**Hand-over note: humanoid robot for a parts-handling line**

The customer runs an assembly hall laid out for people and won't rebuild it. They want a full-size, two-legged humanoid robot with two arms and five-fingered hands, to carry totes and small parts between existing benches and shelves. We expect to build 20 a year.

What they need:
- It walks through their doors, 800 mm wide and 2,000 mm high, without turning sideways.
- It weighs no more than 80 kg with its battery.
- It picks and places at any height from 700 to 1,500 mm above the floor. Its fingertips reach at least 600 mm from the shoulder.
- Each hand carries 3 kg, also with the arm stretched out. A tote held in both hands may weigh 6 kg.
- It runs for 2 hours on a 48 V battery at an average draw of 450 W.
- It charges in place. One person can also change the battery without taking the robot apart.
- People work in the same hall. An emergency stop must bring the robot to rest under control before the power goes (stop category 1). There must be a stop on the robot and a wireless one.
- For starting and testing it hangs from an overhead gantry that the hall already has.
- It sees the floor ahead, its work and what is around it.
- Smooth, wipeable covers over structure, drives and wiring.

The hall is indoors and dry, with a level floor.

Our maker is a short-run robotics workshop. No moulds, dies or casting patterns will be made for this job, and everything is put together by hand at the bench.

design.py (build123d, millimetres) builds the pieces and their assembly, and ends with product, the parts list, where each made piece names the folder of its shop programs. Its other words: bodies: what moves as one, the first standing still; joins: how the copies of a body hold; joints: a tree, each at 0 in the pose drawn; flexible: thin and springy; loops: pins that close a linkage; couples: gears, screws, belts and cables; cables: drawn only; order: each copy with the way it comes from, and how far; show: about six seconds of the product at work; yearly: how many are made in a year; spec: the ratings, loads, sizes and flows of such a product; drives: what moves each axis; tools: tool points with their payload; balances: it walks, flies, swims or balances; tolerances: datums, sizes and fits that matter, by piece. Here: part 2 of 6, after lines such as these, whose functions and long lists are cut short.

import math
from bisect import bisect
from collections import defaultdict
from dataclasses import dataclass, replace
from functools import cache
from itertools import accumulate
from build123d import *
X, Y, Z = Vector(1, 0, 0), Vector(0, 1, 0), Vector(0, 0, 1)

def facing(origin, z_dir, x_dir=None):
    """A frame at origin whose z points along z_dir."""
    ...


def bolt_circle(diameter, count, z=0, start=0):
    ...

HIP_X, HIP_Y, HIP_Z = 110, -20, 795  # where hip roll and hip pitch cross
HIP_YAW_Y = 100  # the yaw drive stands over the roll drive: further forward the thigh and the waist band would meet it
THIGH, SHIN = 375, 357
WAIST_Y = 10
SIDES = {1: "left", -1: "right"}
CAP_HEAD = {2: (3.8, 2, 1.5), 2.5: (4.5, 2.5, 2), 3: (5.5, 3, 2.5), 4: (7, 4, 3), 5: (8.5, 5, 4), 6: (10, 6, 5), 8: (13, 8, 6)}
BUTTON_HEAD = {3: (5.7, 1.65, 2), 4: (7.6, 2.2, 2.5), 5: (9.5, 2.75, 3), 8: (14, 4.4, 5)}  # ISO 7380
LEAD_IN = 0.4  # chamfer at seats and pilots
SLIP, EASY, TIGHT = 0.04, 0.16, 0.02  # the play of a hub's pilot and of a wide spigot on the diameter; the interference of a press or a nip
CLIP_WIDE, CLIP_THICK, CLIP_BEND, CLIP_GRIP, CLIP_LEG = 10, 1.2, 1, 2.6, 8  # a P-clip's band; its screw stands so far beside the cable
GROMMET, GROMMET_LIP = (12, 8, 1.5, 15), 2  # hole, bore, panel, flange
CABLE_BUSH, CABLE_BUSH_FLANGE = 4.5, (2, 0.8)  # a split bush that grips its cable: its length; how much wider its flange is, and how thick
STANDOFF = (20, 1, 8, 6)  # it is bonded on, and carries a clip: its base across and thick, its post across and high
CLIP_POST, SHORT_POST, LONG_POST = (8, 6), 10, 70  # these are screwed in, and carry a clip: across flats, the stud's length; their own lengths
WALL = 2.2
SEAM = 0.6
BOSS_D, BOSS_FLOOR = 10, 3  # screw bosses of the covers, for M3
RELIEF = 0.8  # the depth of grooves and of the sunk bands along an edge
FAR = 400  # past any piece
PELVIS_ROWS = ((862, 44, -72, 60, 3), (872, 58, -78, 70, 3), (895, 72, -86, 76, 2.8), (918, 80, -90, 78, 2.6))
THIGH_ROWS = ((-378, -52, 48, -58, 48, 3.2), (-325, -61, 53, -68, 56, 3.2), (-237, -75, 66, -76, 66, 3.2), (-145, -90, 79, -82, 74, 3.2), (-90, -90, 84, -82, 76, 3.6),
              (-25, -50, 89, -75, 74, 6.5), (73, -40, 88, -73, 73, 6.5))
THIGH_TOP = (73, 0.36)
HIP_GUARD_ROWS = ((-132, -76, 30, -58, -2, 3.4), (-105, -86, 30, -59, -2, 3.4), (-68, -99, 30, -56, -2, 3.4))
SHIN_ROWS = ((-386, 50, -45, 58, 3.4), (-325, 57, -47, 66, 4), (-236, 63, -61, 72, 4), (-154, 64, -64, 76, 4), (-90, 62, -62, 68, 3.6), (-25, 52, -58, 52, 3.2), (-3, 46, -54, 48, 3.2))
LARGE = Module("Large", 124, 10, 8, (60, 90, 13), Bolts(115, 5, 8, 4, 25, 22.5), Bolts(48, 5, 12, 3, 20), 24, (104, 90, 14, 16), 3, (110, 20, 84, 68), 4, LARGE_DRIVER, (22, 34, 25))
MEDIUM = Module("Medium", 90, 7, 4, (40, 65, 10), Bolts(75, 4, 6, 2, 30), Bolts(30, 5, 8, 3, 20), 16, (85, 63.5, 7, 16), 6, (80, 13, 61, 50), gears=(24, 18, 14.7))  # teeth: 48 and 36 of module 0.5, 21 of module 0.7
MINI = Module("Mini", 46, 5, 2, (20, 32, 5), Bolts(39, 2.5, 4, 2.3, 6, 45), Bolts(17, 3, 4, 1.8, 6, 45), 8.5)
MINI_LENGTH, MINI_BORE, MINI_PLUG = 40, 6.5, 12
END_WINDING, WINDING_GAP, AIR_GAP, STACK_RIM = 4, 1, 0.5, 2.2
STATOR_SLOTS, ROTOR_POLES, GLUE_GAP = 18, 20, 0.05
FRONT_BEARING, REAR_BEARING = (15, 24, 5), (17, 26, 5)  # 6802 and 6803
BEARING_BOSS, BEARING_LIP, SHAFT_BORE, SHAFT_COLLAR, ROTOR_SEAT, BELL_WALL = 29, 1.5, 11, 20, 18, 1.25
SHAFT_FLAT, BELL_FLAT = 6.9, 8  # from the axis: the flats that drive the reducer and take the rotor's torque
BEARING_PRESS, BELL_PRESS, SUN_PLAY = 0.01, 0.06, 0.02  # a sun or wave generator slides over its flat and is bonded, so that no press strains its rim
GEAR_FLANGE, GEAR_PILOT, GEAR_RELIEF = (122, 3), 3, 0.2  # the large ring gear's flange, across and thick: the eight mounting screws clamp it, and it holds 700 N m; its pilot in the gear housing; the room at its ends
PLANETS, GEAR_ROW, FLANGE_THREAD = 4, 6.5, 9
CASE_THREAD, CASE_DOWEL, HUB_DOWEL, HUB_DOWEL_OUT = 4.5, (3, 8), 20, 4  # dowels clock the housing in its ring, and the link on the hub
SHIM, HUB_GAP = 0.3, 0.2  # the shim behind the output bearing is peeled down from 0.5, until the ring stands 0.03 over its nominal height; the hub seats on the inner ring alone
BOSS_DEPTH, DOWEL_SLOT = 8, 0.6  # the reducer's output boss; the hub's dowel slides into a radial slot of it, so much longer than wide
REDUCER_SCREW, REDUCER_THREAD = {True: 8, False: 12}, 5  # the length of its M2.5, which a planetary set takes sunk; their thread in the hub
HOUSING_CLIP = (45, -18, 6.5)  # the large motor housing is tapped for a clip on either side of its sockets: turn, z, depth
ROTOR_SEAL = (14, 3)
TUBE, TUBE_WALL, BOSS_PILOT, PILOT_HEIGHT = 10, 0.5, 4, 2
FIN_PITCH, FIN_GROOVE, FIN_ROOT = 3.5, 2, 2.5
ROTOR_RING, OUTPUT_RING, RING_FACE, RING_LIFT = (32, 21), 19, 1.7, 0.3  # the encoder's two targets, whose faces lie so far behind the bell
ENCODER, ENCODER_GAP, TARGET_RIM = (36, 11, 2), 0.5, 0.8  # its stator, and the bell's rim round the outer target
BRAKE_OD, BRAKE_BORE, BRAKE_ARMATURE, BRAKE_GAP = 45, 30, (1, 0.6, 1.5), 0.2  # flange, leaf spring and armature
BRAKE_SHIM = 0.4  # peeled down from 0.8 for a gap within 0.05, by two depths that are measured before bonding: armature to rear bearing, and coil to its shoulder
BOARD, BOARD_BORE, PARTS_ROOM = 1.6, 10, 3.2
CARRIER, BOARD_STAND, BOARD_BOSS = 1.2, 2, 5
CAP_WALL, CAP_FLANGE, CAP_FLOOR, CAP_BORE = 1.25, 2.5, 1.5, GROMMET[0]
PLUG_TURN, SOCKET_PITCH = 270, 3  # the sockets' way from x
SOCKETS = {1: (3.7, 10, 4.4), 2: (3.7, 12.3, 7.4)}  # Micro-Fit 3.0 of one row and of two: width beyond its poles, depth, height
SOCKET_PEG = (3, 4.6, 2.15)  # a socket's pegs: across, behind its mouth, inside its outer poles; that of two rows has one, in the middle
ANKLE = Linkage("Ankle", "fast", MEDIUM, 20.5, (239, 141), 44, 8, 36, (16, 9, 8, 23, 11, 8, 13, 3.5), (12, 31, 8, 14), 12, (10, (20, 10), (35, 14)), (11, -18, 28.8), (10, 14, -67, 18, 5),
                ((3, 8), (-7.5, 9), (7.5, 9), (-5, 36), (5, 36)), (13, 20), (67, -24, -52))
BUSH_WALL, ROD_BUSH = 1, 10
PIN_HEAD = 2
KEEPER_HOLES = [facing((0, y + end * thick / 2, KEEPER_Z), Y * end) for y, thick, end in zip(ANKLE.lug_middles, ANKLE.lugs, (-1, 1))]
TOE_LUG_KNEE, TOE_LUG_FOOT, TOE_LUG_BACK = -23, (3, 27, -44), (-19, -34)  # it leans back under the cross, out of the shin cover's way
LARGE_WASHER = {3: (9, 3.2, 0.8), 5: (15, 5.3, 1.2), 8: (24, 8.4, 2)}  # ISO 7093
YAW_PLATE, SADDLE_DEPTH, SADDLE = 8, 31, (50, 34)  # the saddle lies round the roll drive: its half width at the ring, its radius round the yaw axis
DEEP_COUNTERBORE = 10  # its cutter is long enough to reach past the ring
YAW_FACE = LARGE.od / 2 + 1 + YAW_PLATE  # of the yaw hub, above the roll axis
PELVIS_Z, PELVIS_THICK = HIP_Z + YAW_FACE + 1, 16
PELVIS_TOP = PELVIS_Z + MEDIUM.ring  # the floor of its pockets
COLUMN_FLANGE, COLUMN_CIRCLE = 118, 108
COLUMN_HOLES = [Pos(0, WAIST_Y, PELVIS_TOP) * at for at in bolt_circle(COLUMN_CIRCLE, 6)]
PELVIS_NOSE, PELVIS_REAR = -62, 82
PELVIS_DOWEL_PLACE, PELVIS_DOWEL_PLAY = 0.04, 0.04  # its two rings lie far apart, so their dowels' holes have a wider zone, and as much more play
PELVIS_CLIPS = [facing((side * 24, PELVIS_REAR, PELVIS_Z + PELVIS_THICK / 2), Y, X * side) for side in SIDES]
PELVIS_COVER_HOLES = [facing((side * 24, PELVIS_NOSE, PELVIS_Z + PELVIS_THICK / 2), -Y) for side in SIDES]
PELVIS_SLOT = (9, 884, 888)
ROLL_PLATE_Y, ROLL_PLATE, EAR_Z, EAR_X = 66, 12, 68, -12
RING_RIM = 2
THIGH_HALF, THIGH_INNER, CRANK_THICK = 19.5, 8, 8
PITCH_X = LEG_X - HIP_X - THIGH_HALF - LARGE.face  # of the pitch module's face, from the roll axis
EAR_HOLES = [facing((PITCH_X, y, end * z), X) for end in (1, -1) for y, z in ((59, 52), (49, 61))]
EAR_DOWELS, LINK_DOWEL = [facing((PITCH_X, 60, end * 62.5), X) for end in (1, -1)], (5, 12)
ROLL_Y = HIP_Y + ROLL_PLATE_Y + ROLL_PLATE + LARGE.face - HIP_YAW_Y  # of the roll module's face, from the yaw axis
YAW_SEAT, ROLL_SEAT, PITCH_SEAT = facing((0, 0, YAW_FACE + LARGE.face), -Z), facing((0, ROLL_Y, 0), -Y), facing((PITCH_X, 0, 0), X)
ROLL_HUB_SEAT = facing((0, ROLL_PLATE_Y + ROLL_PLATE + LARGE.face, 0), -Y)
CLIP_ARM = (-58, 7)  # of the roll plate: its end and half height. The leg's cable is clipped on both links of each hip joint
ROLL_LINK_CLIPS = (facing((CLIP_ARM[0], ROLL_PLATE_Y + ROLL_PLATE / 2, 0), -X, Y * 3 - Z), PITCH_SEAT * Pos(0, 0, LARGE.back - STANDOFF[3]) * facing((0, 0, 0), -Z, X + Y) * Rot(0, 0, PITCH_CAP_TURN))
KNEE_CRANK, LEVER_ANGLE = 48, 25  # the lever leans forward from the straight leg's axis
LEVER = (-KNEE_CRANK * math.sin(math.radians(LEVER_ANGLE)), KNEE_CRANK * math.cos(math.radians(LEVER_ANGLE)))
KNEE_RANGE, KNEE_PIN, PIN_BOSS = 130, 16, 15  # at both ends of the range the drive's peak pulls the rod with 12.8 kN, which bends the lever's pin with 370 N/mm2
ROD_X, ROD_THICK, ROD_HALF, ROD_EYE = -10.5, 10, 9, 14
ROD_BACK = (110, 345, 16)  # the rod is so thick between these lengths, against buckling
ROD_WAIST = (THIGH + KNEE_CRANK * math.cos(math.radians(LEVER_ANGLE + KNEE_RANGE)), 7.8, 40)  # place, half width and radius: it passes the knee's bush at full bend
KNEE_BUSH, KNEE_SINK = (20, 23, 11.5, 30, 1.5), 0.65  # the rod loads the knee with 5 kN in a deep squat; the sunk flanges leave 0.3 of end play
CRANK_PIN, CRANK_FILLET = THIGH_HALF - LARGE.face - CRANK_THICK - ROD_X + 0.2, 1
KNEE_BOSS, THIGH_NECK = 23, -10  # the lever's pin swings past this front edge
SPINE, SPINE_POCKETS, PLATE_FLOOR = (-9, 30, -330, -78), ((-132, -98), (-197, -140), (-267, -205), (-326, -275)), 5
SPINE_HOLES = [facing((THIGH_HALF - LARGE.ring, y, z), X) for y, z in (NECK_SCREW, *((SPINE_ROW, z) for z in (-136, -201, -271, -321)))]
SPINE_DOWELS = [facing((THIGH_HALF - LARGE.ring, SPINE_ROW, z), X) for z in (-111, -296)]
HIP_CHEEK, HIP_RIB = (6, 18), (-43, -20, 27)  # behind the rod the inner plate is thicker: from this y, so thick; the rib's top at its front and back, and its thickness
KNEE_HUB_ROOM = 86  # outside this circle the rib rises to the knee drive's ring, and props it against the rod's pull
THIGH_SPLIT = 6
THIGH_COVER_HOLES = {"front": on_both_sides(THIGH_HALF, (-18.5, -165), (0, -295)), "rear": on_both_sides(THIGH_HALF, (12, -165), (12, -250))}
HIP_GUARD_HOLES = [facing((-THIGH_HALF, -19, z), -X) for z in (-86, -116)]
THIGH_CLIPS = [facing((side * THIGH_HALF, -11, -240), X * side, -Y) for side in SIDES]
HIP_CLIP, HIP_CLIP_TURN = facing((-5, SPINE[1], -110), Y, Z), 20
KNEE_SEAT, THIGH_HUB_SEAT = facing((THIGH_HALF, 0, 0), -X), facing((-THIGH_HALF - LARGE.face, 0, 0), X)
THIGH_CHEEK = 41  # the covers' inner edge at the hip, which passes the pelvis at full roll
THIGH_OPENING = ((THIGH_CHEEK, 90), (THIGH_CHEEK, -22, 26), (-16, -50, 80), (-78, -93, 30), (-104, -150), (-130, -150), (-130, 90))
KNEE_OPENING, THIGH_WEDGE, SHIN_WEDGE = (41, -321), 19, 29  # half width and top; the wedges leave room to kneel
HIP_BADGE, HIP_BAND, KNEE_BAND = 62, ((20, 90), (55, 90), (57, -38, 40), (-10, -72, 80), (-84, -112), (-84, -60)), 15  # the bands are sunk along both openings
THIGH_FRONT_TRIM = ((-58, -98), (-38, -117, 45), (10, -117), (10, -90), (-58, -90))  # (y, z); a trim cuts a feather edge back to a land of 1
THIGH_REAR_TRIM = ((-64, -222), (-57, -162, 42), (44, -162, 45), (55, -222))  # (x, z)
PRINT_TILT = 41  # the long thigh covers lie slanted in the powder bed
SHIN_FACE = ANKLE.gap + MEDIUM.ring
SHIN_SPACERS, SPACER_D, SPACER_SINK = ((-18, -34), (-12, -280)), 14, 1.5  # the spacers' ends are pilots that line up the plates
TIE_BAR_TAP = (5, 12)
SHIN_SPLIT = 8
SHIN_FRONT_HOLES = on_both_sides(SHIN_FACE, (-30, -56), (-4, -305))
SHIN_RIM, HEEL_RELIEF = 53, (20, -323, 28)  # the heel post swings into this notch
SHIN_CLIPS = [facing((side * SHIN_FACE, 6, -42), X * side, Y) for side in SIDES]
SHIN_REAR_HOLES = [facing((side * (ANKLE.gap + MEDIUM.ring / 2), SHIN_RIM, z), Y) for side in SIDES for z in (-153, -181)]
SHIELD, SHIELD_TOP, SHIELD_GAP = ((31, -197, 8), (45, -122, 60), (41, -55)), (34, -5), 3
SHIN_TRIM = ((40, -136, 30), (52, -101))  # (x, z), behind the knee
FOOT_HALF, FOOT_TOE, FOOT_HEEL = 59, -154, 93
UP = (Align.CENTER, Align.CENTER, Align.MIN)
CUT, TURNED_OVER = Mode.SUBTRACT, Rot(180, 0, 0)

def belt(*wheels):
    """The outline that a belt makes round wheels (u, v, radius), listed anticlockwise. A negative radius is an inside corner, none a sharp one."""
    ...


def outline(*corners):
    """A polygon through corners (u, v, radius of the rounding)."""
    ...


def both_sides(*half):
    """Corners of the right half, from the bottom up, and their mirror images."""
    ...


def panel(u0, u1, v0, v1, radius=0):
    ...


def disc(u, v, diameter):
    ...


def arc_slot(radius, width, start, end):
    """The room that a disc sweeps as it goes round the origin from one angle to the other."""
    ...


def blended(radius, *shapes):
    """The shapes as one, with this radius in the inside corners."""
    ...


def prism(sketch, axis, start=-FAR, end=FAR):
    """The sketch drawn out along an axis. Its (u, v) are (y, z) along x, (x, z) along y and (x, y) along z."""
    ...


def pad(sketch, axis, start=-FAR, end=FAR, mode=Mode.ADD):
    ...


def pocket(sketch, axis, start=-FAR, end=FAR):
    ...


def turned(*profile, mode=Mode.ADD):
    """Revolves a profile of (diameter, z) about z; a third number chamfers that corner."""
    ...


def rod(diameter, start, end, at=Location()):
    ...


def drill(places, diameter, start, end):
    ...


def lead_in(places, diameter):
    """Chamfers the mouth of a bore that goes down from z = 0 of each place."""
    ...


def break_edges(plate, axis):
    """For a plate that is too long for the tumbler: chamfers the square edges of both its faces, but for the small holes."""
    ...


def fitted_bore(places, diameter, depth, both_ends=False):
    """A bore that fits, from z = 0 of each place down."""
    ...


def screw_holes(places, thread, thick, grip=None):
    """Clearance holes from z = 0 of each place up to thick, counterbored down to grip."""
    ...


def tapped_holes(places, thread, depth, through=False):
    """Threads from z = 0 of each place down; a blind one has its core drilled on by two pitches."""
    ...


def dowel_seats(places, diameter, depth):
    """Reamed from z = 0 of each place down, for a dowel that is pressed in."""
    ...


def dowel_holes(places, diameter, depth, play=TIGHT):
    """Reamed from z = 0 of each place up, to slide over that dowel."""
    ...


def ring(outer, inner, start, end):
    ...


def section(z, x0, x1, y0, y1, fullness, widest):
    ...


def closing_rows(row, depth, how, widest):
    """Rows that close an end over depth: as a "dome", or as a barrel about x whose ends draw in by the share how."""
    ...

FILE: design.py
def even_rows(rows):
    """Rows at even steps, on curves that pass through the given ones and never overshoot them."""
    steps = [math.hypot(b[0] - a[0], max(abs(v - u) for u, v in zip(a[1:5], b[1:5]))) for a, b in zip(rows, rows[1:])]
    rates = [[(v - u) / h for u, v in zip(a, b)] for a, b, h in zip(rows, rows[1:], steps)]
    slopes = [rates[0], *([2 * p * q / (p + q) if p * q > 0 else 0 for p, q in zip(a, b)] for a, b in zip(rates, rates[1:])), rates[-1]]
    out, count = [], min(max(round(sum(steps) / 15), 16), 40)
    for i in range(count):
        s, k = i * sum(steps) / (count - 1), 0
        while k < len(steps) - 1 and s > steps[k]:
            s, k = s - steps[k], k + 1
        t, h = s / steps[k], steps[k]
        out.append([(1 + 2 * t) * (1 - t) ** 2 * a + t * (1 - t) ** 2 * h * p + t * t * (3 - 2 * t) * b + t * t * (t - 1) * h * q
                    for a, b, p, q in zip(rows[k], rows[k + 1], slopes[k], slopes[k + 1])])
    return out


@cache
def skin(rows, wall=0.0, top=None, widest=0):
    """The solid through the rows, or what lies wall inside it (outside, if negative).
    top: None leaves it open, "flat" shuts it, (depth, how) rounds it off. The bottom is open."""
    if top not in (None, "flat"):
        rows = [*rows[:-1], *closing_rows(rows[-1], -top[0], top[1], widest)[::-1]]
    rows, inner = even_rows(rows), []
    for k, row in enumerate(rows):
        a, b = rows[max(k - 1, 0)], rows[min(k + 1, len(rows) - 1)]
        leans = [math.atan2((b[i] - a[i]) * (1 if i % 2 else -1), b[0] - a[0]) for i in range(1, 5)]
        steep = max(leans, key=abs)
        sink = wall * math.sin(steep)
        inset = [(wall - sink * math.sin(lean)) / math.cos(lean) for lean in leans]
        inner.append([row[0] - sink, *(row[i] + inset[i - 1] * (1 if i % 2 else -1) for i in range(1, 5)), row[5]])
    inner[0][0] = rows[0][0] - wall / 2
    inner[-1][0] = rows[-1][0] + (wall / 2 if top is None else -wall)
    return Solid.make_loft([section(*row, widest) for row in inner])


def mirror_rows(*rows):
    """Rows (z, half width, y0, y1, fullness) of a body that is alike on both sides."""
    return tuple((z, -half, half, *rest) for z, half, *rest in rows)


def hollow(rows, top=None, widest=0, outer=0.0, inner=WALL, bosses=(), keep=None):
    """A wall between two skins, with a boss from each place of bosses out to the wall; keep is the part of it that is wanted."""
    body, room = skin(rows, outer, top, widest), skin(rows, inner, top, widest)
    add(body & keep if keep else body)
    add(room.cut(*(rod(BOSS_D, 0, FAR, at) for at in bosses)) if bosses else room, mode=CUT)


def emboss(shape, rows, top=None, widest=0, outer=0.0):
    """Sinks the skin where it lies within the shape."""
    add(shape.cut(skin(rows, outer + RELIEF, top, widest)), mode=CUT)


def cover_holes(places):
    screw_holes(places, 3, FAR, BOSS_FLOOR)


def pilot_holes(places, depth=8):
    """For 2.9 thread-forming screws."""
    drill(places, 2.3, -depth, 0)


def in_front_of(y):
    return prism(panel(-FAR, FAR, -FAR, y - SEAM / 2), "z", -FAR, 5 * FAR)


def behind(y):
    return prism(panel(-FAR, FAR, y + SEAM / 2, FAR), "z", -FAR, 5 * FAR)


# ================================================================ Standard parts

def socket_screw(thread, length, head, high, key, crown=0.0):
    with BuildPart() as screw:
        turned((0, -length), (thread, -length), (thread, 0), (head, 0), (head, high, crown or high / 10), (0, high))
        extrude(Plane.XY.offset(high).location * Face(Wire.make_polygon([at.position for at in bolt_circle(key / math.cos(math.pi / 6), 6)])), -0.55 * high, mode=CUT)
    return screw.part


def cap_screw(thread, length):
    return socket_screw(thread, length, *CAP_HEAD[thread])


def button_screw(thread, length):
    return socket_screw(thread, length, *BUTTON_HEAD[thread], crown=0.7 * BUTTON_HEAD[thread][1])


def headed_pin(shank, length, head, high):
    with BuildPart() as pin:
        turned((0, -length), (shank, -length), (shank, 0), (head, 0), (head, high, 0.4 * high), (0, high))
    return pin.part


def dowel(diameter, length):
    with BuildPart() as pin:
        turned((0, 0), (diameter, 0, diameter / 15), (diameter, length, diameter / 15), (0, length))
    return pin.part


def spring_pin(diameter, length):
    """ISO 8752, as it sits squeezed in its hole."""
    with BuildPart() as pin:
        turned((0.6 * diameter, 0), (diameter, 0, diameter / 10), (diameter, length, diameter / 10), (0.6 * diameter, length))
        pocket(panel(0, diameter, -0.1, 0.1), "z")
    return pin.part


def hexagon(flats, length, bore):
    with BuildPart() as nut:
        with BuildSketch():
            RegularPolygon(flats / 2, 6, major_radius=False)
            Circle(bore / 2, mode=CUT)
        extrude(amount=length)
    return nut.part


def flanged_bush(bore, outside, length, flange, wall, play=0.0):
    """The flange's underside is z = 0."""
    with BuildPart() as bush:
        turned((bore + play, wall), (flange, wall), (flange, 0), (outside, 0), (outside, wall - length, 0.3), (bore + play, wall - length))
    return bush.part


def grommet(hole, bore, thick, flange):
    """The panel reaches from z = 0 down by thick."""
    with BuildPart() as rubber:
        with Locations((0, 0, GROMMET_LIP / 2), (0, 0, -thick - GROMMET_LIP / 2)):
            Cylinder(flange / 2, GROMMET_LIP)
        fillet(rubber.edges(), 0.4 * GROMMET_LIP)
        add(rod(hole, -thick, 0))
        if bore:
            drill([Location()], bore, -FAR, FAR)
            fillet(rubber.edges().filter_by(GeomType.CIRCLE).filter_by(lambda e: abs(e.radius - bore / 2) < 0.01), 0.2 * GROMMET_LIP)
    return rubber.part


def cable_clip(cable):
    """Drawn closed: the cable runs along y above the origin, the screw stands toward +x."""
    loop, bend, screw = (cable + CLIP_THICK) / 2, CLIP_BEND + CLIP_THICK / 2, CLIP_LEG + cable / 2
    middle, upper, end = loop + CLIP_THICK / 2, CLIP_GRIP - CLIP_THICK / 2, screw + CLIP_WIDE / 2
    fall = math.degrees(math.asin((middle - upper - bend) / (loop + bend)))
    knee = (loop + bend) * math.cos(math.radians(fall))
    with BuildPart() as band:
        with BuildLine(Plane.XZ) as path:
            Line((end, CLIP_THICK / 2), (0, CLIP_THICK / 2))
            CenterArc((0, middle), loop, -90, -270 - fall)
            CenterArc((knee, upper + bend), bend, 180 - fall, 90 + fall)
            Line((knee, upper), (end, upper))
        with BuildSketch(Plane((end, 0, CLIP_THICK / 2), Y, -X)):
            Rectangle(CLIP_WIDE, CLIP_THICK)
        sweep(path=path.line)
        drill([Pos(screw, 0, 0)], 4.4, -1, CLIP_GRIP + 1)
        fillet(band.edges().filter_by(Axis.Z).group_by(Axis.X)[-1], 0.4 * CLIP_WIDE)
    return band.part


def cable_bush(hole, cable):
    """It is slit lengthwise, and pushed in round the threaded cable; drawn closed."""
    wider, flange = CABLE_BUSH_FLANGE
    return flanged_bush(cable, hole - GLUE_GAP, CABLE_BUSH, hole + wider, flange)


def make_bonded_standoff():
    base, thick, post, high = STANDOFF
    with BuildPart() as standoff:
        turned((0, 0), (base, 0), (base, thick, LEAD_IN), (post, thick), (post, high), (0, high))
        tapped_holes([Pos(0, 0, high)], 4, high, through=True)
    return standoff.part


def clip_post(length):
    flats, thread = CLIP_POST
    with BuildPart() as post:
        with BuildSketch():
            RegularPolygon(flats / 2, 6, major_radius=False)
        extrude(amount=length)
        add(rod(4, -thread, 0))
        tapped_holes([Pos(0, 0, length)], 4, thread + 1)
    return post.part


def soft_pad(width, height, thick):
    with BuildPart() as piece:
        pad(panel(-width / 2, width / 2, -height / 2, height / 2, 1), "z", 0, thick)
    return piece.part


def ball_bearing_ring(size, outer):
    """One ring of a deep-groove bearing; balls and seals go with the outer one."""
    bore, outside, width = size
    land = round(bore + 0.32 * (outside - bore), 1)
    return ring(outside, land + 0.4, 0, width) if outer else ring(land, bore, 0, width)


def bearing_ring(size, outer):
    """One ring of a crossed roller bearing; the rollers are a ridge on the inner one."""
    bore, outside, width = size
    track, ball = (bore + outside) / 2, (outside - bore) / 8
    gap = 0.2 if outer else -0.2
    with BuildPart() as race:
        turned((outside if outer else bore, 0), (outside if outer else bore, width), (track + gap, width), (track + gap, width / 2 + ball),
               (track + gap + 2 * ball, width / 2), (track + gap, width / 2 - ball), (track + gap, 0))
    return race.part


# ================================================================ Joint modules

def module_seat(size, at, dowel_play=TIGHT):
    """Cuts a link's ring for the module whose frame is at."""
    fitted_bore([at * TURNED_OVER], size.bearing[1], size.proud)
    drill([at], size.bearing[1] - 6, 0, size.ring)
    screw_holes([at * hole for hole in size.mount.at()], size.mount.thread, size.ring, size.mount.grip)
    if size.reducer:  # one of the two takes the housing's dowel, on the left or the right
        dowel_holes([at * hole for hole in bolt_circle(size.mount.circle, 2, 0, 90)], CASE_DOWEL[0], size.ring, dowel_play)


def hub_seat(size, at, thick, sunk=True):
    """Cuts the link that is screwed to the module's output hub."""
    fitted_bore([at * Pos(0, 0, size.face) * TURNED_OVER], size.pilot, thick)
    screw_holes([at * hole for hole in size.hub_screws(size.face)], size.output.thread, thick, size.output.grip * sunk)
    if size.reducer:
        dowel_holes([at * size.output.at(size.face)[0]], size.output.thread, thick)


def output_hub(m):
    """Its shoulder clamps the bearing's inner ring against the reducer's output."""
    bore, outside, _ = m.bearing
    rear, top, journal = m.bearing_rear + BOSS_PILOT + HUB_GAP, m.face + PILOT_HEIGHT, bore + TIGHT
    with BuildPart() as hub:
        turned((TUBE + 0.1, rear), (journal, rear, LEAD_IN), (journal, m.proud), (bore + 8, m.proud), (bore + 8, m.proud + 0.5), (outside - 8, m.proud + 0.5),
               (outside - 8, m.face, LEAD_IN), (m.pilot - SLIP, m.face), (m.pilot - SLIP, top, LEAD_IN), (TUBE + 0.1, top))
        screw_holes(m.hub_screws(rear), m.output.thread, m.face - rear)
        dowel_seats(m.output.at(m.face)[:1], m.output.thread, m.face - rear)
        tapped_holes([at * TURNED_OVER for at in m.reducer_screws(rear)], 2.5, REDUCER_THREAD)
    return hub.part


def housing_split(m):
    """Where gear housing and motor housing end: they clamp the reducer's ring, or its flange, between them."""
    middle = m.reducer_front - (m.reducer[2] / 2 if m.bolted_ring else GEAR_PILOT + 0.1)
    return middle + 0.1, middle - 0.1


def gear_housing(m):
    """The bearing's outer ring is bonded into it, on a shim. Both faces that meet the reducer's ring get flange sealant."""
    outside, lip, end, shoulder = m.bearing[1], m.bearing_rear - 2, housing_split(m)[0], m.bearing_rear - SHIM + TIGHT
    cup = [(m.reducer[1] + 2.5, z) for z in (m.reducer_front, lip) if m.bolted_ring]
    with BuildPart() as housing:
        turned((outside + TIGHT, 0, LEAD_IN), (m.od, 0, LEAD_IN), (m.od, end, LEAD_IN), (m.reducer[0] + SLIP, end, LEAD_IN), (m.reducer[0] + SLIP, m.reducer_front), *cup,
               (outside - 6, lip), (outside - 6, shoulder), (outside + TIGHT, shoulder))
        screw_holes(m.mount.at(end), m.mount.thread, -end)
        screw_holes(m.case_holes, 2.5, -m.case_thread, m.case_grip)
        dowel_seats(bolt_circle(m.mount.circle, m.mount.count, 0, 90), CASE_DOWEL[0], CASE_DOWEL[1] / 2)  # one for each way that the sockets can face
    return housing.part


def fin_grooves(m):
    """The front edge of each groove between the cooling fins."""
    first = m.wall_rear - 2
    return [first - k * FIN_PITCH for k in range(int((first - m.rear - 7 + FIN_PITCH - FIN_GROOVE) / FIN_PITCH))]


def housing_clip(lane):
    """On the large motor housing, beside one of its two sockets; x points away from them."""
    turn, z, _ = HOUSING_CLIP
    return Rot(0, 0, PLUG_TURN + lane * turn) * facing((LARGE.od / 2, 0, z), X, Y * lane)


def motor_housing(m):
    front, stator, seat = housing_split(m)[1], m.motor[0] + GLUE_GAP, m.boss_end + REAR_BEARING[2]
    root = m.motor[0] + 2 * FIN_ROOT
    fins = [p for z in fin_grooves(m) for p in ((m.od, z), (root, z), (root, z - FIN_GROOVE), (m.od, z - FIN_GROOVE))]
    mouth = [(m.mouth, m.rear), (m.mouth, m.rear + 2), (stator, m.rear + 2)] if m.mouth > stator else [(stator, m.rear)]
    gear, rear_bore, front_bore = m.reducer[0] + SLIP, REAR_BEARING[1] + SLIP, FRONT_BEARING[1] + SLIP
    recess = GEAR_FLANGE[0] + GEAR_RELIEF
    nose = [(gear, front, LEAD_IN)] if m.bolted_ring else [(gear, m.case_thread, LEAD_IN), (recess, m.case_thread), (recess, front)]
    with BuildPart() as housing:
        turned(*nose, (m.od, front, LEAD_IN), *fins, (m.od, m.rear, LEAD_IN), *mouth, (stator, m.stack_front),
               (m.motor[0] - STACK_RIM, m.stack_front), (m.motor[0] - STACK_RIM, m.wall_rear), (BEARING_BOSS, m.wall_rear), (BEARING_BOSS, m.boss_end),
               (rear_bore, m.boss_end, LEAD_IN), (rear_bore, seat), (front_bore, seat, LEAD_IN), (front_bore, m.reducer_rear - BEARING_LIP),
               (FRONT_BEARING[1] - 3, m.reducer_rear - BEARING_LIP), (FRONT_BEARING[1] - 3, m.reducer_rear), (gear, m.reducer_rear))
        if m.bolted_ring:
            tapped_holes(m.mount.at(m.reducer_rear), m.mount.thread, m.wall, through=m.mount.circle < m.motor[0])
        else:
            tapped_holes(m.mount.at(m.case_thread), m.mount.thread, FLANGE_THREAD)
        through = m.mount.circle < m.motor[0]
        tapped_holes(m.case_holes, 2.5, m.wall if through else CASE_THREAD + 1, through)
        tapped_holes([hole * TURNED_OVER for hole in m.cap_holes], 2.5, CASE_THREAD + 0.5)
        if m is LARGE:
            tapped_holes([housing_clip(lane) for lane in SIDES], 4, HOUSING_CLIP[2])
    return housing.part


def board_seat(m):
    """The board's parts look backward."""
    return Pos(0, 0, m.board_front) * Rot(0, 180, 0)


def board_carrier(m):
    """Shuts the motor's room, and carries the encoder's stator and the drive board. The leads come up through it, and are soldered with the cap off."""
    board, rim, spigot, stator = m.board, m.mouth + 10, m.mouth - EASY, ENCODER[0] + GLUE_GAP
    bosses = [board_seat(m) * at for at in board.holes]
    with BuildPart() as carrier:
        turned((stator, m.cap_seat), (rim, m.cap_seat), (rim, m.rear), (spigot, m.rear), (spigot, m.rear + 1.5, LEAD_IN), (m.mouth - 3, m.rear + 1.5), (m.mouth - 3, m.rear), (stator, m.rear))
        add([rod(BOARD_BOSS, -BOARD_STAND, 0, at) for at in bosses])
        tapped_holes(bosses, 2, BOARD_STAND + CARRIER, through=True)
        drill([board_seat(m) * at for at in board.lead_holes] + [Pos(side * board.pads[0], board.pads[1], m.board_front) * TURNED_OVER for side in SIDES], 5, -BOARD_STAND - CARRIER, -BOARD_STAND)
        screw_holes([hole * TURNED_OVER for hole in m.cap_holes], 2.5, CARRIER)
    return carrier.part


def socket_windows(board):
    """The sockets fill these; two that stand side by side share one."""
    windows, (beyond, depth, _) = [], SOCKETS[board.rows]
    for poles, turn, shift, out in filter(None, (board.trunk, board.branch)):
        half = shift + (poles / board.rows * SOCKET_PITCH + beyond) / 2 + 0.8
        windows += [panel(out - depth - 1.5, board.across, -half, half, 2.2).moved(Rot(0, 0, PLUG_TURN + angle)) for angle in {turn, -turn}]
    return windows


def rear_cap(m):
    """No cable runs through the large modules, so their cap is shut."""
    flange, floor, room, bore = m.cap_seat - CAP_FLANGE, m.back + CAP_FLOOR, m.board.across + 2 * m.board.overhang + 1, CAP_BORE * (m is not LARGE)
    with BuildPart() as cap:
        turned((bore, m.back), (room + 2 * CAP_WALL, m.back, 0.8), (room + 2 * CAP_WALL, flange), (m.mouth + 10, flange, LEAD_IN), (m.mouth + 10, m.cap_seat),
               (room, m.cap_seat, LEAD_IN), (room, floor), (bore, floor))
        for opening in socket_windows(m.board):
            pocket(opening, "z", m.back, m.board_front - BOARD + 0.5)
        screw_holes([hole * Pos(0, 0, -CARRIER) * TURNED_OVER for hole in m.cap_holes], 2.5, CAP_FLANGE)
    return cap.part


def shaft_seats(m):
    """Diameter and front end of the seats of front bearing, rear bearing and bell."""
    return ((FRONT_BEARING[0] + BEARING_PRESS, m.reducer_rear + 5.5), (REAR_BEARING[0] + BEARING_PRESS, m.reducer_rear - BEARING_LIP - FRONT_BEARING[2]),
            (ROTOR_SEAT + BELL_PRESS, m.boss_end - 1))


def rotor_shaft(m):
    (nose, front), (middle, shoulder), (tail, collar) = shaft_seats(m)
    with BuildPart() as shaft:
        turned((SHAFT_BORE, front), (nose, front, LEAD_IN), (nose, shoulder), (middle, shoulder, LEAD_IN), (middle, m.boss_end),
               (SHAFT_COLLAR, m.boss_end), (SHAFT_COLLAR, collar), (tail, collar), (tail, m.web_rear, LEAD_IN),
               (ROTOR_SEAL[0], m.web_rear, 0.3), (ROTOR_SEAL[0], m.web_rear + ROTOR_SEAL[1]), (SHAFT_BORE, m.web_rear + ROTOR_SEAL[1]))
        pocket(panel(SHAFT_FLAT, FAR, -FAR, FAR), "z", m.reducer_rear - BEARING_LIP, front)
        pocket(panel(BELL_FLAT - 0.1, FAR, -FAR, FAR), "z", m.web_rear, collar)
    return shaft.part


def rotor_bell(m):
    """The low rim behind it centres the encoder's outer target."""
    seat, inside, pilot = m.motor[3] - GLUE_GAP, m.motor[3] - 2 * BELL_WALL, ROTOR_RING[0] + GLUE_GAP
    with BuildPart() as bell:
        turned((2 * BELL_FLAT, m.web_rear), (pilot, m.web_rear), (pilot, m.web_rear - TARGET_RIM), (ROTOR_RING[0] + 3, m.web_rear - TARGET_RIM), (ROTOR_RING[0] + 3, m.web_rear),
               (m.motor[3] + 2, m.web_rear), (m.motor[3] + 2, m.stack_rear - 1), (seat, m.stack_rear - 1), (seat, m.stack_front + 1, LEAD_IN),
               (inside, m.stack_front + 1), (inside, m.web_rear + m.web), (2 * BELL_FLAT, m.web_rear + m.web))
        pocket(disc(0, 0, ROTOR_SEAT) & panel(-FAR, BELL_FLAT, -FAR, FAR), "z")
    return bell.part


def cable_tube(m):
    return ring(TUBE, TUBE - 2 * TUBE_WALL, m.web_rear - RING_FACE, m.face)


def bearing_shim(m):
    return ring(m.bearing[1], m.bearing[1] - 6, 0, SHIM - TIGHT)


def stator_stack(m):
    with BuildPart() as stack:
        turned((m.motor[2], m.stack_rear), (m.motor[0], m.stack_rear), (m.motor[0], m.stack_front), (m.motor[2], m.stack_front))
        with Locations((0, 0, m.stack_rear)), PolarLocations(m.motor[2] / 2, STATOR_SLOTS):
            Box(2.4, 1.2, m.motor[1], align=UP, mode=CUT)
    return stack.part


def stator_windings(m):
    outer, inner = m.motor[0] - 2 * STACK_RIM, m.motor[2] + 2.6
    with BuildPart() as windings:
        for z, end in ((m.stack_front, END_WINDING), (m.stack_rear, -END_WINDING)):
            turned((inner, z), (outer, z), (outer, z + end, 1.2), (inner, z + end, 1.2))
            with Locations((0, 0, z + end)), PolarLocations((outer + inner) / 4, STATOR_SLOTS):
                Box((outer - inner) / 2 + 2, 1, 1.5 * END_WINDING, mode=CUT)
    return windings.part


def magnet_rotor(m):
    outer = m.motor[2] - 2 * AIR_GAP
    with BuildPart() as rotor:
        turned((m.motor[3], m.stack_rear - 1), (outer, m.stack_rear - 1), (outer, m.stack_front + 1), (m.motor[3], m.stack_front + 1))
        with Locations((0, 0, m.stack_rear - 1)), PolarLocations(outer / 2, ROTOR_POLES):
            Box(4, 0.5, m.motor[1] + 2, align=UP, mode=CUT)
    return rotor.part


def reducer_ring(m, planetary):
    """The fine teeth of the bought reducers are drawn as smooth faces."""
    bore = (m.gears[0] + 2 * m.gears[1] if planetary else m.reducer[1]) + 0.3
    relief = 0 if m.bolted_ring else GEAR_RELIEF
    rear, front = m.reducer_rear + relief, m.reducer_front - relief
    with BuildPart() as gear:
        turned((bore, rear), (m.reducer[0], rear), (m.reducer[0], front), (bore, front))
        if not m.bolted_ring:
            pad(disc(0, 0, GEAR_FLANGE[0]) - disc(0, 0, bore), "z", m.case_thread, m.case_thread + GEAR_FLANGE[1])
        screw_holes(m.mount.at(m.case_thread), m.mount.thread, m.reducer[2])
        screw_holes(m.case_holes, 2.5, m.reducer[2])
    return gear.part


def reducer_grip(planetary):
    return REDUCER_SCREW[planetary] - REDUCER_THREAD + 1


def reducer_output(m, planetary):
    """A flexspline; or the planetary set's output ring, drawn as one with the stepped planets and their idling cage"""
    bore, top, rear, middle, pitch = m.bearing[0], m.bearing_rear, m.reducer_rear + 0.5, m.reducer_rear + GEAR_ROW, m.reducer[1]
    if planetary:
        cup = [(sum(m.gears) + 8, top - 2.5), (sum(m.gears) + 8, middle + 0.7), (sum(m.gears) + 0.3, middle + 0.7), (sum(m.gears) + 0.3, top - 4)]
    else:
        cup = [(pitch, top - 2.5), (pitch, rear), (pitch - 1, rear), (pitch - 1, top - 3), (bore + 6, top - 3), (bore + 6, top - 4)]
    with BuildPart() as output:
        turned((TUBE + 2, top + BOSS_PILOT), (bore, top + BOSS_PILOT), (bore, top), (bore + 6, top), (bore + 6, top - 2.5), *cup, (TUBE + 2, top - 4))
        for at in bolt_circle(sum(m.gears[:2]), PLANETS * planetary, 0, 180 / m.output.count):
            add([rod(m.gears[1] - 0.3, rear, middle, at), rod(m.gears[2] - 0.3, middle, top - 4.3, at), rod(6, rear, top - 4, at)])
        tapped_holes(m.hub_screws(top + BOSS_PILOT), m.output.thread, BOSS_DEPTH, through=True)
        pocket(belt(*(((m.output.circle + end * DOWEL_SLOT) / 2, 0, (m.output.thread + TIGHT) / 2) for end in SIDES)), "z", top + BOSS_PILOT - BOSS_DEPTH, top + BOSS_PILOT)
        screw_holes([at * TURNED_OVER for at in m.reducer_screws(top + BOSS_PILOT)], 2.5, BOSS_DEPTH, reducer_grip(planetary) * planetary)
    return output.part


def reducer_input(m, planetary):
    bore, hub, rear = FRONT_BEARING[0] + BEARING_PRESS + SUN_PLAY, m.reducer_rear - BEARING_LIP, m.reducer_rear + 0.5
    outer, front = (m.gears[0], m.reducer_rear + GEAR_ROW) if planetary else (m.reducer[1] - 1.3, m.reducer_front - 0.5)
    with BuildPart() as wheel:
        turned((bore, hub), (bore + 2.5, hub), (bore + 2.5, rear), (outer, rear), (outer, front), (bore, front))
        pad(disc(0, 0, bore + 1) & panel(SHAFT_FLAT, FAR, -FAR, FAR), "z", hub, front)
    return wheel.part


def make_brake_coil():
    return ring(BRAKE_OD, BEARING_BOSS + GLUE_GAP, MEDIUM.web_rear + MEDIUM.web + sum(BRAKE_ARMATURE) + BRAKE_GAP, MEDIUM.wall_rear - BRAKE_SHIM)


def make_brake_shim():
    return ring(BRAKE_OD, BRAKE_BORE, MEDIUM.wall_rear - BRAKE_SHIM, MEDIUM.wall_rear)


def make_brake_disc():
    """The armature is riveted to three arms of a leaf spring, and these to the flange on the rotor: it closes the gap when the coil's current stops. Drawn open."""
    (flange, leaf, armature), foot = BRAKE_ARMATURE, MEDIUM.web_rear + MEDIUM.web
    middle = (BRAKE_OD + BRAKE_BORE) / 4
    with BuildPart() as rotor:
        for low, high in ((foot, foot + flange), (foot + flange + leaf, foot + flange + leaf + armature)):
            turned((BRAKE_BORE, low), (BRAKE_OD, low), (BRAKE_OD, high), (BRAKE_BORE, high))
        for turn in (0, 120, 240):
            pad(arc_slot(middle, 5, turn, turn + 60), "z", foot + flange + leaf / 3, foot + flange + 2 * leaf / 3)
            add([rod(3.5, 0, leaf / 2, Rot(0, 0, turn + 60 * k) * Pos(middle, 0, foot + flange + k * leaf / 2)) for k in (0, 1)])
    return rotor.part


def drive_board(board):
    with BuildPart() as bare:
        turned((BOARD_BORE, 0), (board.across, 0), (board.across, BOARD), (BOARD_BORE, BOARD))
        drill(board.holes, 2.2, 0, BOARD)
        drill(board.lead_holes, board.lead[2], 0, BOARD)
        drill(board.peg_holes, SOCKET_PEG[0], 0, BOARD)
    return bare.part


def mini_case():
    with BuildPart() as case:
        turned((MINI_BORE + 2, -MINI_LENGTH), (MINI.od, -MINI_LENGTH, 1.5), (MINI.od, 0, 0.5), (MINI.bearing[1], 0), (MINI.bearing[1], MINI.proud), (24.2, MINI.proud),
               (24.2, -2), (27.2, -2), (27.2, -6), (MINI_BORE + 2, -6))
        pocket(panel(MINI_PLUG, MINI.od, -6, 6, 1).moved(Rot(0, 0, PLUG_TURN)), "z", -MINI_LENGTH, 5 - MINI_LENGTH)  # its two sockets
        tapped_holes(MINI.mount.at(), MINI.mount.thread, 6, through=True)
    return case.part


def mini_output():
    top = MINI.face + PILOT_HEIGHT
    with BuildPart() as output:
        turned((MINI_BORE, -5.9), (27, -5.9), (27, -2.1), (24, -2.1), (24, MINI.face, LEAD_IN), (MINI.pilot - SLIP, MINI.face), (MINI.pilot - SLIP, top, 0.3), (MINI_BORE, top))
        tapped_holes(MINI.output.at(MINI.face), MINI.output.thread, 6, through=True)
    return output.part


# ================================================================ Two-rod joints

def side_plate_seats(k, side, down=0):
    """One drive is screwed to this plate, the other one's body passes through it."""
    own, other = (Pos(0, 0, -down) * at for at in k.drive_frames[::side])
    module_seat(k.size, own)
    drill([other], k.size.od + 2, -FAR, 0)
    fitted_bore([facing((side * k.gap, 0, -down), X * -side)], k.pin, k.size.ring, both_ends=True)


def crank(k):
    size, hub = k.size, k.size.output.circle / 2 + k.size.output.thread + 1.5
    with BuildPart() as arm:
        pad(belt((0, 0, hub), (k.crank, 0, 1.4 * k.ball[5])), "z", size.face, size.face + k.crank_thick)
        hub_seat(size, Location(), k.crank_thick)
        tapped_holes([Pos(k.crank, 0, size.face + k.crank_thick)], k.ball[5], k.crank_thick, through=True)
    return arm.part


def ball_stud(k):
    """It is tightened by its hexagon. The drive's peak bends the ankle's neck with 210 N/mm2, the wrist's with 220."""
    ball, neck, _, _, stand, thread, flats, collar = k.ball
    with BuildPart() as stud:
        turned((0, 1 - k.crank_thick), (thread, 1 - k.crank_thick), (thread, 0), (neck + 1, 0), (neck + 1, collar), (neck, collar + 0.5), (neck, stand), (0, stand))
        with BuildSketch():
            RegularPolygon(flats / 2, 6, major_radius=False)
        extrude(amount=collar)
        with Locations((0, 0, stand)):
            Sphere(ball / 2)
    return stud.part


def ball_socket(k):
    """The ball's centre is the origin; the stud lies along z and the rod along x."""
    ball, _, width, across = k.ball[:4]
    shank, end, thread, depth = k.shank
    along = facing((0, 0, 0), X)
    with BuildPart() as socket:
        add([rod(across, -width / 2, width / 2), rod(width - 0.5, 0, end - depth - 1, along), rod(shank, end - depth - 2, end, along)])
        Sphere(ball / 2 + 0.03, mode=CUT)
        drill([along], thread, end - depth, end)
    return socket.part


def link_rod(k, length):
    _, end, thread, depth = k.shank
    with BuildPart() as bar:
        add(rod(thread, end - depth + 1, length - end + depth - 1, facing((0, 0, 0), X)))
    return bar.part


def joint_cross(k):
    """The ankle's leaves room for the flanges of its bushes; the wrist's is of bronze, and needs none."""
    flange = BUSH_WALL * (k is ANKLE)
    half, front, rear = k.cross[0], k.cross[1] + flange, k.cross[2] - flange
    wide, wall, corner = k.gap - 0.2 - flange, 2 * flange, half / 3
    arm = half if k is ANKLE else half - 1
    with BuildPart() as cross:
        pad(outline(*both_sides((arm, front, 1), (arm, -half + 1, corner), (wide, -half + 1, 1), (wide, half - 1, 1), (arm, half - 1, corner), (arm, rear, 1))) if k is ANKLE else
            outline(*both_sides((arm, front, 1), (wide, -half + 1, 1), (wide, half - 1, 1), (arm, rear, 1))), "z", -half, half)
        drill([facing((0, 0, 0), X)], k.pin + wall, -FAR, FAR)
        drill([facing((0, 0, 0), Y)], k.stub[0] + (wall or SLIP), -FAR, FAR)
    return cross.part


def joint_lug(k, heel):
    """A flat toe lug, or the heel post whose arms carry the rods' lower balls. With the toe down the ankle's rods prise it with up to 240 N m:
    on its brace that is 3 kN for each front screw."""
    thick, y, foot, half, thread = k.lugs[heel], k.lug_middles[heel], *k.lugs[2:]
    top = k.stub[0] / 2 + (5 if k is ANKLE else 2.5)
    shape = (outline(*both_sides((half, foot), (half, foot / 2, top), (k.crank_face, -top, 2), (k.crank_face, top, 2))) if heel else
             belt((-half, foot), (half, foot), (half - 2, foot + 3 * thread, 2), (0, 0, top), (2 - half, foot + 3 * thread, 2)))
    with BuildPart() as lug:
        pad(shape, "y", y - thick / 2, y + thick / 2)
        if heel and k.brace:
            row, root, tail = k.brace
            pad(outline((y, foot), (row + thick / 2, foot), (row + thick / 2, tail, 2), (y + thick / 2, root, 7), (y + thick / 2, -top), (y, -top)), "x", -half, half)
        fitted_bore([facing((0, y + thick / 2, 0), Y)], k.stub[0] - TIGHT, thick, both_ends=True)
        tapped_holes(k.lug_holes[2:] if heel else k.lug_holes[:2], thread, 2 * thread + 0.5)
        dowel_holes([at for at in k.lug_dowels if abs(at.position.Y - y) < 1], k.dowels[0][0], k.dowels[0][1] / 2 + 0.5)
        if heel:
            tapped_holes(k.heel_studs, k.ball[5], k.crank_thick + 1)
        if k is ANKLE:
            tapped_holes(KEEPER_HOLES[1:], thread, thick, through=True)
    return lug.part


def make_ankle_toe_lug():
    k, (front, rear, instep) = ANKLE, TOE_LUG_FOOT
    (thick, _, foot, _, thread), half, face, top = k.lugs, k.toe[0], k.cross[1] - 0.2, k.stub[0]
    with BuildPart() as lug:
        pad(outline((face - thick, top, 1), (face - thick, TOE_LUG_KNEE, 6), (front, instep, 6.5), (front, foot), (rear, foot), (rear, TOE_LUG_BACK[1], 6),
                    (2, TOE_LUG_BACK[0], 10), (face, TOE_LUG_BACK[0], 4), (face, top, 1)), "x", -half, half)
        drill([facing((0, face, 0), Y)], k.stub[0] - TIGHT, -thick, 0)
        tapped_holes(KEEPER_HOLES[:1], thread, thick, through=True)
        tapped_holes(k.lug_holes[:2], thread, 2 * thread + 0.5)
        dowel_holes(k.lug_dowels[:2], k.dowels[0][0], k.dowels[0][1] / 2 + 0.5)
    return lug.part


def pin_tap_depth(thread):
    return 2 * thread + 1

def fork_pin(diameter, length, thread):
    """Goes through both side plates; a screw and a washer hold its far end."""
    body = diameter - SLIP
    with BuildPart() as pin:
        turned((0, PIN_HEAD), (diameter + 5, PIN_HEAD, LEAD_IN), (diameter + 5, 0), (body, 0), (body, -length, LEAD_IN), (0, -length))
        tapped_holes([facing((0, 0, -length), -Z)], thread, pin_tap_depth(thread))
    return pin.part


def fork_width(k):
    return 2 * (k.gap + k.size.ring)


# ================================================================ Pelvis and hips

def make_pelvis_plate():
    yaw_frames = [Pos(side * HIP_X, HIP_YAW_Y, HIP_Z) * YAW_SEAT for side in SIDES]
    rim = LARGE.od / 2 + 4
    with BuildPart() as plate:
        pad(blended(14, outline(*both_sides((37, PELVIS_NOSE, 8), (65, -5, 60), (65, PELVIS_REAR))),
                    *(belt((side * HIP_X, HIP_YAW_Y, rim), (side * 50, 44, 26)) for side in SIDES)), "z", PELVIS_Z, PELVIS_Z + PELVIS_THICK)
        fitted_bore([Pos(0, WAIST_Y, PELVIS_Z + PELVIS_THICK)], COLUMN_FLANGE + EASY, PELVIS_THICK - MEDIUM.ring)
        pocket(disc(0, WAIST_Y, 88), "z", PELVIS_Z, PELVIS_TOP)
        for at in yaw_frames:
            drill([at], LARGE.od + 2, -PELVIS_THICK, 0)
            module_seat(LARGE, at, PELVIS_DOWEL_PLAY)
        break_edges(plate, Axis.Z)
        tapped_holes(COLUMN_HOLES, 5, MEDIUM.ring, through=True)
        tapped_holes(PELVIS_COVER_HOLES, 3, 6.5)
        tapped_holes(PELVIS_CLIPS, 4, 7)
    return plate.part


def column(size, height, flange, circle, count, thread):
    """A cup that stands on its flange and carries a module under its lid, hub up."""
    inside, outside, foot = size.od + 2, size.od + 7, 5
    with BuildPart() as cup:
        turned((inside, 0, LEAD_IN), (flange, 0, LEAD_IN), (flange, foot, LEAD_IN), (outside, foot), (outside, height + size.ring, 1), (0, height + size.ring), (0, height), (inside, height))
        module_seat(size, Pos(0, 0, height))
        screw_holes(bolt_circle(circle, count), thread, foot)
    return cup.part


def make_pelvis_cover():
    rows = mirror_rows(*PELVIS_ROWS)
    with BuildPart() as cover:
        hollow(rows, bosses=PELVIS_COVER_HOLES, keep=in_front_of(-52))
        pocket(panel(-FAR, FAR, PELVIS_NOSE - 1, 0) - disc(24, PELVIS_NOSE - 20, 40) - disc(-24, PELVIS_NOSE - 20, 40), "z", 0, PELVIS_Z + PELVIS_THICK + 1)
        pocket(window(PELVIS_SLOT), "y")
        cover_holes(PELVIS_COVER_HOLES)
    return cover.part


def make_hip_yaw_bracket():
    """The saddle's deep cheeks lead the leg's moments from the ring into the yaw hub."""
    front, top, (half, tail), rim = ROLL_Y - LARGE.ring, YAW_FACE, SADDLE, LARGE.od / 2 + RING_RIM
    with BuildPart() as bracket:
        pad(belt((0, 0, rim), (half, top), (-half, top)), "y", front, ROLL_Y)
        cheeks = panel(-half, half, top - SADDLE_DEPTH, top) - disc(0, 0, 2 * (top - YAW_PLATE))
        add(prism(cheeks, "y", ROLL_Y, FAR) & prism(belt((-half, ROLL_Y), (half, ROLL_Y), (half, ROLL_Y + 7), (half - tail - 4, 0, tail), (tail + 4 - half, 0, tail), (-half, ROLL_Y + 7)), "z"))
        module_seat(LARGE, ROLL_SEAT)
        hub_seat(LARGE, YAW_SEAT, 2 * YAW_PLATE + 1)
        drill([YAW_SEAT * hole for hole in LARGE.hub_screws(LARGE.face)], DEEP_COUNTERBORE, LARGE.output.grip, 2 * YAW_PLATE + 1)
    return bracket.part


def make_hip_roll_plate():
    with BuildPart() as plate:
        pad(blended(12, belt((EAR_X, -EAR_Z), (PITCH_X, -EAR_Z), (PITCH_X, EAR_Z), (EAR_X, EAR_Z), (-20, 0, 12)), disc(0, 0, 72), panel(CLIP_ARM[0], 0, -CLIP_ARM[1], CLIP_ARM[1], 1)),
            "y", ROLL_PLATE_Y, ROLL_PLATE_Y + ROLL_PLATE)
        for end in (1, -1):
            pad(panel(EAR_X, PITCH_X, end * 46, end * EAR_Z), "y", 43, ROLL_PLATE_Y)
        hub_seat(LARGE, ROLL_HUB_SEAT, ROLL_PLATE)
        tapped_holes(EAR_HOLES, 6, PITCH_X - EAR_X, through=True)
        dowel_seats(EAR_DOWELS, LINK_DOWEL[0], PITCH_X - EAR_X)
        tapped_holes(ROLL_LINK_CLIPS[:1], 4, 7)
    return plate.part


def make_hip_pitch_ring():
    with BuildPart() as plate:
        pad(belt((0, 0, LARGE.od / 2 + RING_RIM), (45, 4 - EAR_Z, 4), (ROLL_PLATE_Y - 2, 2 - EAR_Z, 2), (ROLL_PLATE_Y - 2, EAR_Z - 2, 2), (45, EAR_Z - 4, 4)), "x", PITCH_X, PITCH_X + LARGE.ring)
        module_seat(LARGE, PITCH_SEAT)
        screw_holes(EAR_HOLES, 6, LARGE.ring, 3.5)
        dowel_holes(EAR_DOWELS, LINK_DOWEL[0], LARGE.ring)
    return plate.part


# ================================================================ Thigh

def thigh_plate(inner):
    """The inner plate sits on the hip pitch hub, and its cheek and rib lead the hip's roll moment into the spine; the outer one carries the knee drive."""
    side, thick = (-1, THIGH_INNER) if inner else (1, LARGE.ring)
    face, joint = side * THIGH_HALF, THIGH_HALF - LARGE.ring
    inside = face - side * thick
    hip = 42 if inner else LARGE.od / 2 + RING_RIM
    knee = facing((face, 0, -THIGH), X * side)
    with BuildPart() as plate:
        pad(blended(12, disc(0, 0, 2 * hip), disc(0, -THIGH, 2 * KNEE_BOSS),
                    outline((SPINE[1], 0), (-38, 0), (THIGH_NECK, -315, 50), (THIGH_NECK, -THIGH), (12, -THIGH), (SPINE[1], SPINE[2] - 10, 20))), "x", *sorted((face, inside)))
        if inner:
            front, rear, low, high = SPINE
            pad(outline((front, low, ROD_EYE), (rear, low, 6), (rear, high, 6), (front, high, 6)), "x", inside, joint)  # the rod's eye passes its lower corner
            edge, cheek = HIP_CHEEK
            pad((blended(12, disc(0, 0, 2 * hip), panel(0, SPINE[1], SPINE[3] - 8, 0)) & panel(edge, FAR, -FAR, FAR)) - disc(0, 0, LARGE.pilot + 4), "x", inside, face + cheek)
            rib = outline((edge - 8, SPINE[3] - 8), (edge - 8, SPINE[3]), (edge, SPINE[3], 6.5), (edge, HIP_RIB[0], 3), (SPINE[1], HIP_RIB[1], 3), (SPINE[1], SPINE[3] - 8))
            pad(rib, "x", inside, face + HIP_RIB[2])
            pad(rib - disc(0, 0, KNEE_HUB_ROOM), "x", inside, joint)
            pocket(arc_slot(KNEE_CRANK, LARGE_WASHER[8][0] + 2, 90 + LEVER_ANGLE, 90 + LEVER_ANGLE + KNEE_RANGE), "x")  # the way of the crank pin's washer
            hub_seat(LARGE, THIGH_HUB_SEAT, cheek)
            dowel_seats(SPINE_DOWELS, LINK_DOWEL[0], LINK_DOWEL[1] / 2)
            tapped_holes(SPINE_HOLES, 5, 11)
            tapped_holes(HIP_GUARD_HOLES, 3, thick, through=True)
            tapped_holes([HIP_CLIP], 4, 7)
        else:
            module_seat(LARGE, KNEE_SEAT)
            screw_holes(SPINE_HOLES, 5, thick, 4)
            dowel_holes(SPINE_DOWELS, LINK_DOWEL[0], thick)
        for low, high in SPINE_POCKETS if inner else SPINE_POCKETS[1:]:  # the outer plate's neck stays solid
            pocket(panel(-4, 17, low + 2, high - 2, 6.5), "x", *sorted((face - side * PLATE_FLOOR, -side * FAR)))
        drill([knee], KNEE_BUSH[1], -thick, 0)
        if not inner:
            break_edges(plate, Axis.X)
        drill([knee], KNEE_BUSH[3] + 1, -KNEE_SINK, 0)
        lead_in([knee * Pos(0, 0, -KNEE_SINK)], KNEE_BUSH[1])
        tapped_holes([THIGH_CLIPS[inner]], 4, thick, through=True)
        for hole in (at for holes in THIGH_COVER_HOLES.values() for at in holes if at.position.X * side > 0):
            tapped_holes([hole], 3, thick if hole.position.Y < SPINE[0] else PLATE_FLOOR, through=True)
    return plate.part


def crank_pin():
    """The root of the knee crank's pin."""
    return Pos(KNEE_CRANK, 0, LARGE.face + CRANK_THICK)


def make_knee_crank():
    return knee_crank(KNEE_PIN - SLIP, LARGE.pilot)


def knee_crank(pin, pilot):
    """Of steel, in one piece with its overhung pin, which is hardened down over its root fillet; pin, fillet and pilot bore are then ground. A washer keeps the rod on the pin."""
    tip = crank_pin() * Pos(0, 0, CRANK_PIN)
    with BuildPart() as arm:
        pad(belt((0, 0, 32), (KNEE_CRANK, 0, PIN_BOSS)), "z", LARGE.face, LARGE.face + CRANK_THICK)
        hub_seat(replace(LARGE, pilot=pilot), Location(), CRANK_THICK)
        add(rod(pin, 0, CRANK_PIN, crank_pin()))
        fillet(arm.edges().filter_by(GeomType.CIRCLE).filter_by(lambda e: (e.arc_center - crank_pin().position).length < 0.01 and e.radius < PIN_BOSS - 1), CRANK_FILLET)
        tapped_holes([tip], 8, CRANK_THICK + CRANK_PIN, through=True)
    return arm.part


def make_knee_rod():
    with BuildPart() as link:
        pad(blended(20, panel(0, THIGH, -ROD_HALF, ROD_HALF), disc(0, 0, 2 * ROD_EYE), disc(THIGH, 0, 2 * ROD_EYE)), "z", 0, ROD_THICK)
        pad(panel(*ROD_BACK[:2], -ROD_HALF, ROD_HALF), "z", ROD_THICK, ROD_BACK[2])
        place, half, radius = ROD_WAIST
        for side in SIDES:
            pocket(disc(place, side * (half + radius), 2 * radius), "z")
        fitted_bore([Pos(along, 0, ROD_THICK) for along in (0, THIGH)], KNEE_PIN + 2 * BUSH_WALL, ROD_THICK)
    return link.part


def hip_guard():
    """Shuts the inside of the thigh under the hip pitch drive."""
    with BuildPart() as guard:
        hollow(HIP_GUARD_ROWS, None, -30, bosses=HIP_GUARD_HOLES, keep=prism(panel(-FAR, -THIGH_HALF, -FAR, FAR), "z"))
        pocket(outline((-20, -60), (10, -96), (10, -60)), "x")  # clears the pitch ring when the leg swings back
        cover_holes(HIP_GUARD_HOLES)
    return guard.part


def wedge(apex, angle, way):
    """All that lies behind a line from the knee axis, at this angle to the leg; way is 1 up the thigh, -1 down the shin."""
    far = (FAR * math.sin(math.radians(angle)), apex + way * FAR * math.cos(math.radians(angle)))
    return outline((0, apex), far, (FAR, far[1]), (FAR, apex - way * 50), (0, apex - way * 50))


def print_tilt(front):
    return Rot(PRINT_TILT * (1 if front else -1), 0, 0)


def thigh_cover(side, front):
    holes, (half, top) = THIGH_COVER_HOLES["front" if front else "rear"], KNEE_OPENING
    with BuildPart() as cover:
        hollow(THIGH_ROWS, THIGH_TOP, bosses=holes, keep=in_front_of(THIGH_SPLIT) if front else behind(THIGH_SPLIT))
        pocket(outline(*THIGH_OPENING) if front else outline((THIGH_CHEEK, 90), (THIGH_CHEEK, -140, 30), (-130, -140), (-130, 90)), "y")
        pocket(wedge(-THIGH + 4, THIGH_WEDGE, 1), "x")
        if front:
            pocket(panel(-half - 5, half, -FAR - 50, top, 8), "y")
            pocket(outline((-100, -THIGH + 75), (0, -THIGH + 4), (0, -FAR - 50), (-100, -FAR - 50)), "x")
            for band in (outline(*HIP_BAND), panel(-half - 5, half, top - 20, top + KNEE_BAND, 8)):
                emboss(prism(band, "y", -FAR, -20), THIGH_ROWS, THIGH_TOP)
            pocket(outline(*THIGH_FRONT_TRIM), "x", -FAR, -70)
        else:
            pocket(outline(*THIGH_REAR_TRIM), "y", 30, FAR)
        emboss(prism(disc(0, 0, HIP_BADGE) - disc(0, 0, HIP_BADGE - 3), "x", 70, FAR), THIGH_ROWS, THIGH_TOP)  # seam of the round hip badge
        cover_holes(holes)
    with BuildPart() as laid:
        add((cover.part if side == 1 else cover.part.mirror(Plane.YZ)).transform_shape(Matrix(print_tilt(front).wrapped.Transformation())))
    return laid.part


# ================================================================ Shin and foot

def shin_plate(side):
    upper, lower = (z - SHIN for z in ANKLE.heights)
    spacers = [facing((side * (ANKLE.gap + SPACER_SINK), y, z), X * side) for y, z in SHIN_SPACERS]
    with BuildPart() as plate:
        pad(blended(20, belt((0, lower, SHIN_RIM), (0, upper, SHIN_RIM), (0, 0, 21), (*LEVER, PIN_BOSS), (0, upper, SHIN_RIM), (0, lower, SHIN_RIM), (0, -SHIN + 48, 14)),
                    belt((0, -SHIN, 14), (0, lower, 14))), "x", *sorted((side * ANKLE.gap, side * SHIN_FACE)))
        pocket(disc(*HEEL_RELIEF), "x")
        side_plate_seats(ANKLE, side, SHIN)
        tapped_holes([SHIN_CLIPS[side < 0]], 4, MEDIUM.ring, through=True)
        for spot, diameter in (((0, 0), KNEE_BUSH[0]), (LEVER, KNEE_PIN)):
            fitted_bore([facing((side * SHIN_FACE, *spot), X * side)], diameter, MEDIUM.ring, both_ends=True)
        screw_holes(spacers, 5, MEDIUM.ring - SPACER_SINK, 1.8)
        fitted_bore([at * Pos(0, 0, -SPACER_SINK) * TURNED_OVER for at in spacers], SPACER_D, SPACER_SINK)
        tapped_holes([at for at in SHIN_FRONT_HOLES if at.position.X * side > 0], 3, MEDIUM.ring, through=True)
        tapped_holes([at for at in SHIN_REAR_HOLES if at.position.X * side > 0], 3, 6.5)
    return plate.part


def tie_bar(diameter, length):
    with BuildPart() as bar:
        turned((0, 0), (diameter, 0, LEAD_IN), (diameter, length, LEAD_IN), (0, length))
        tapped_holes([Pos(0, 0, length), TURNED_OVER], *TIE_BAR_TAP)
    return bar.part


def lever_spacer(long):
    return ring(KNEE_PIN + 3, KNEE_PIN + 0.2, 0, (ANKLE.gap - ROD_X - ROD_THICK if long else ANKLE.gap + ROD_X) - 0.1)


def shin_cover(front):
    rows, holes = mirror_rows(*SHIN_ROWS), SHIN_FRONT_HOLES if front else SHIN_REAR_HOLES
    with BuildPart() as cover:
        hollow(rows, bosses=holes, keep=in_front_of(SHIN_SPLIT) if front else behind(SHIN_SPLIT))
        pocket(outline((-100, -382), (-38, -382, 6), (-24, -336, 30), (-6, -325, 40), (100, -290), (100, -FAR), (-100, -FAR)), "x")
        pocket(wedge(-2, SHIN_WEDGE, -1), "x")
        if front:
            pocket(panel(-36, 36, -12, 50, 10), "y")
            inside = [(x - SHIELD_GAP, z + SHIELD_GAP * (k == 0), *rest) for k, (x, z, *rest) in enumerate(SHIELD)]
            gap = outline(*both_sides(*SHIELD)) - outline(*both_sides(*inside[:-1], (inside[-1][0], -50))) - panel(-FAR, FAR, -126, -112)
            for slot in gap.faces():  # the shield stands free but for its top and two bridges
                pocket(slot, "y", -FAR, 0)
            (x, z), (top_x, top_z) = SHIELD[-1], SHIELD_TOP
            for side in SIDES:  # its seam runs on to the knee
                emboss(prism(outline((side * x, z - 2), (side * top_x, top_z), (side * (top_x - 2), top_z), (side * (x - 2), z - 2)), "y", -FAR, 0), rows)
        else:
            pocket(outline(*both_sides(*SHIN_TRIM)), "y", 35, FAR)
        cover_holes(holes)
    return cover.part


def foot_outline():
    return outline(*both_sides((FOOT_HALF, FOOT_TOE, 44), (FOOT_HALF, FOOT_HEEL, 44)))
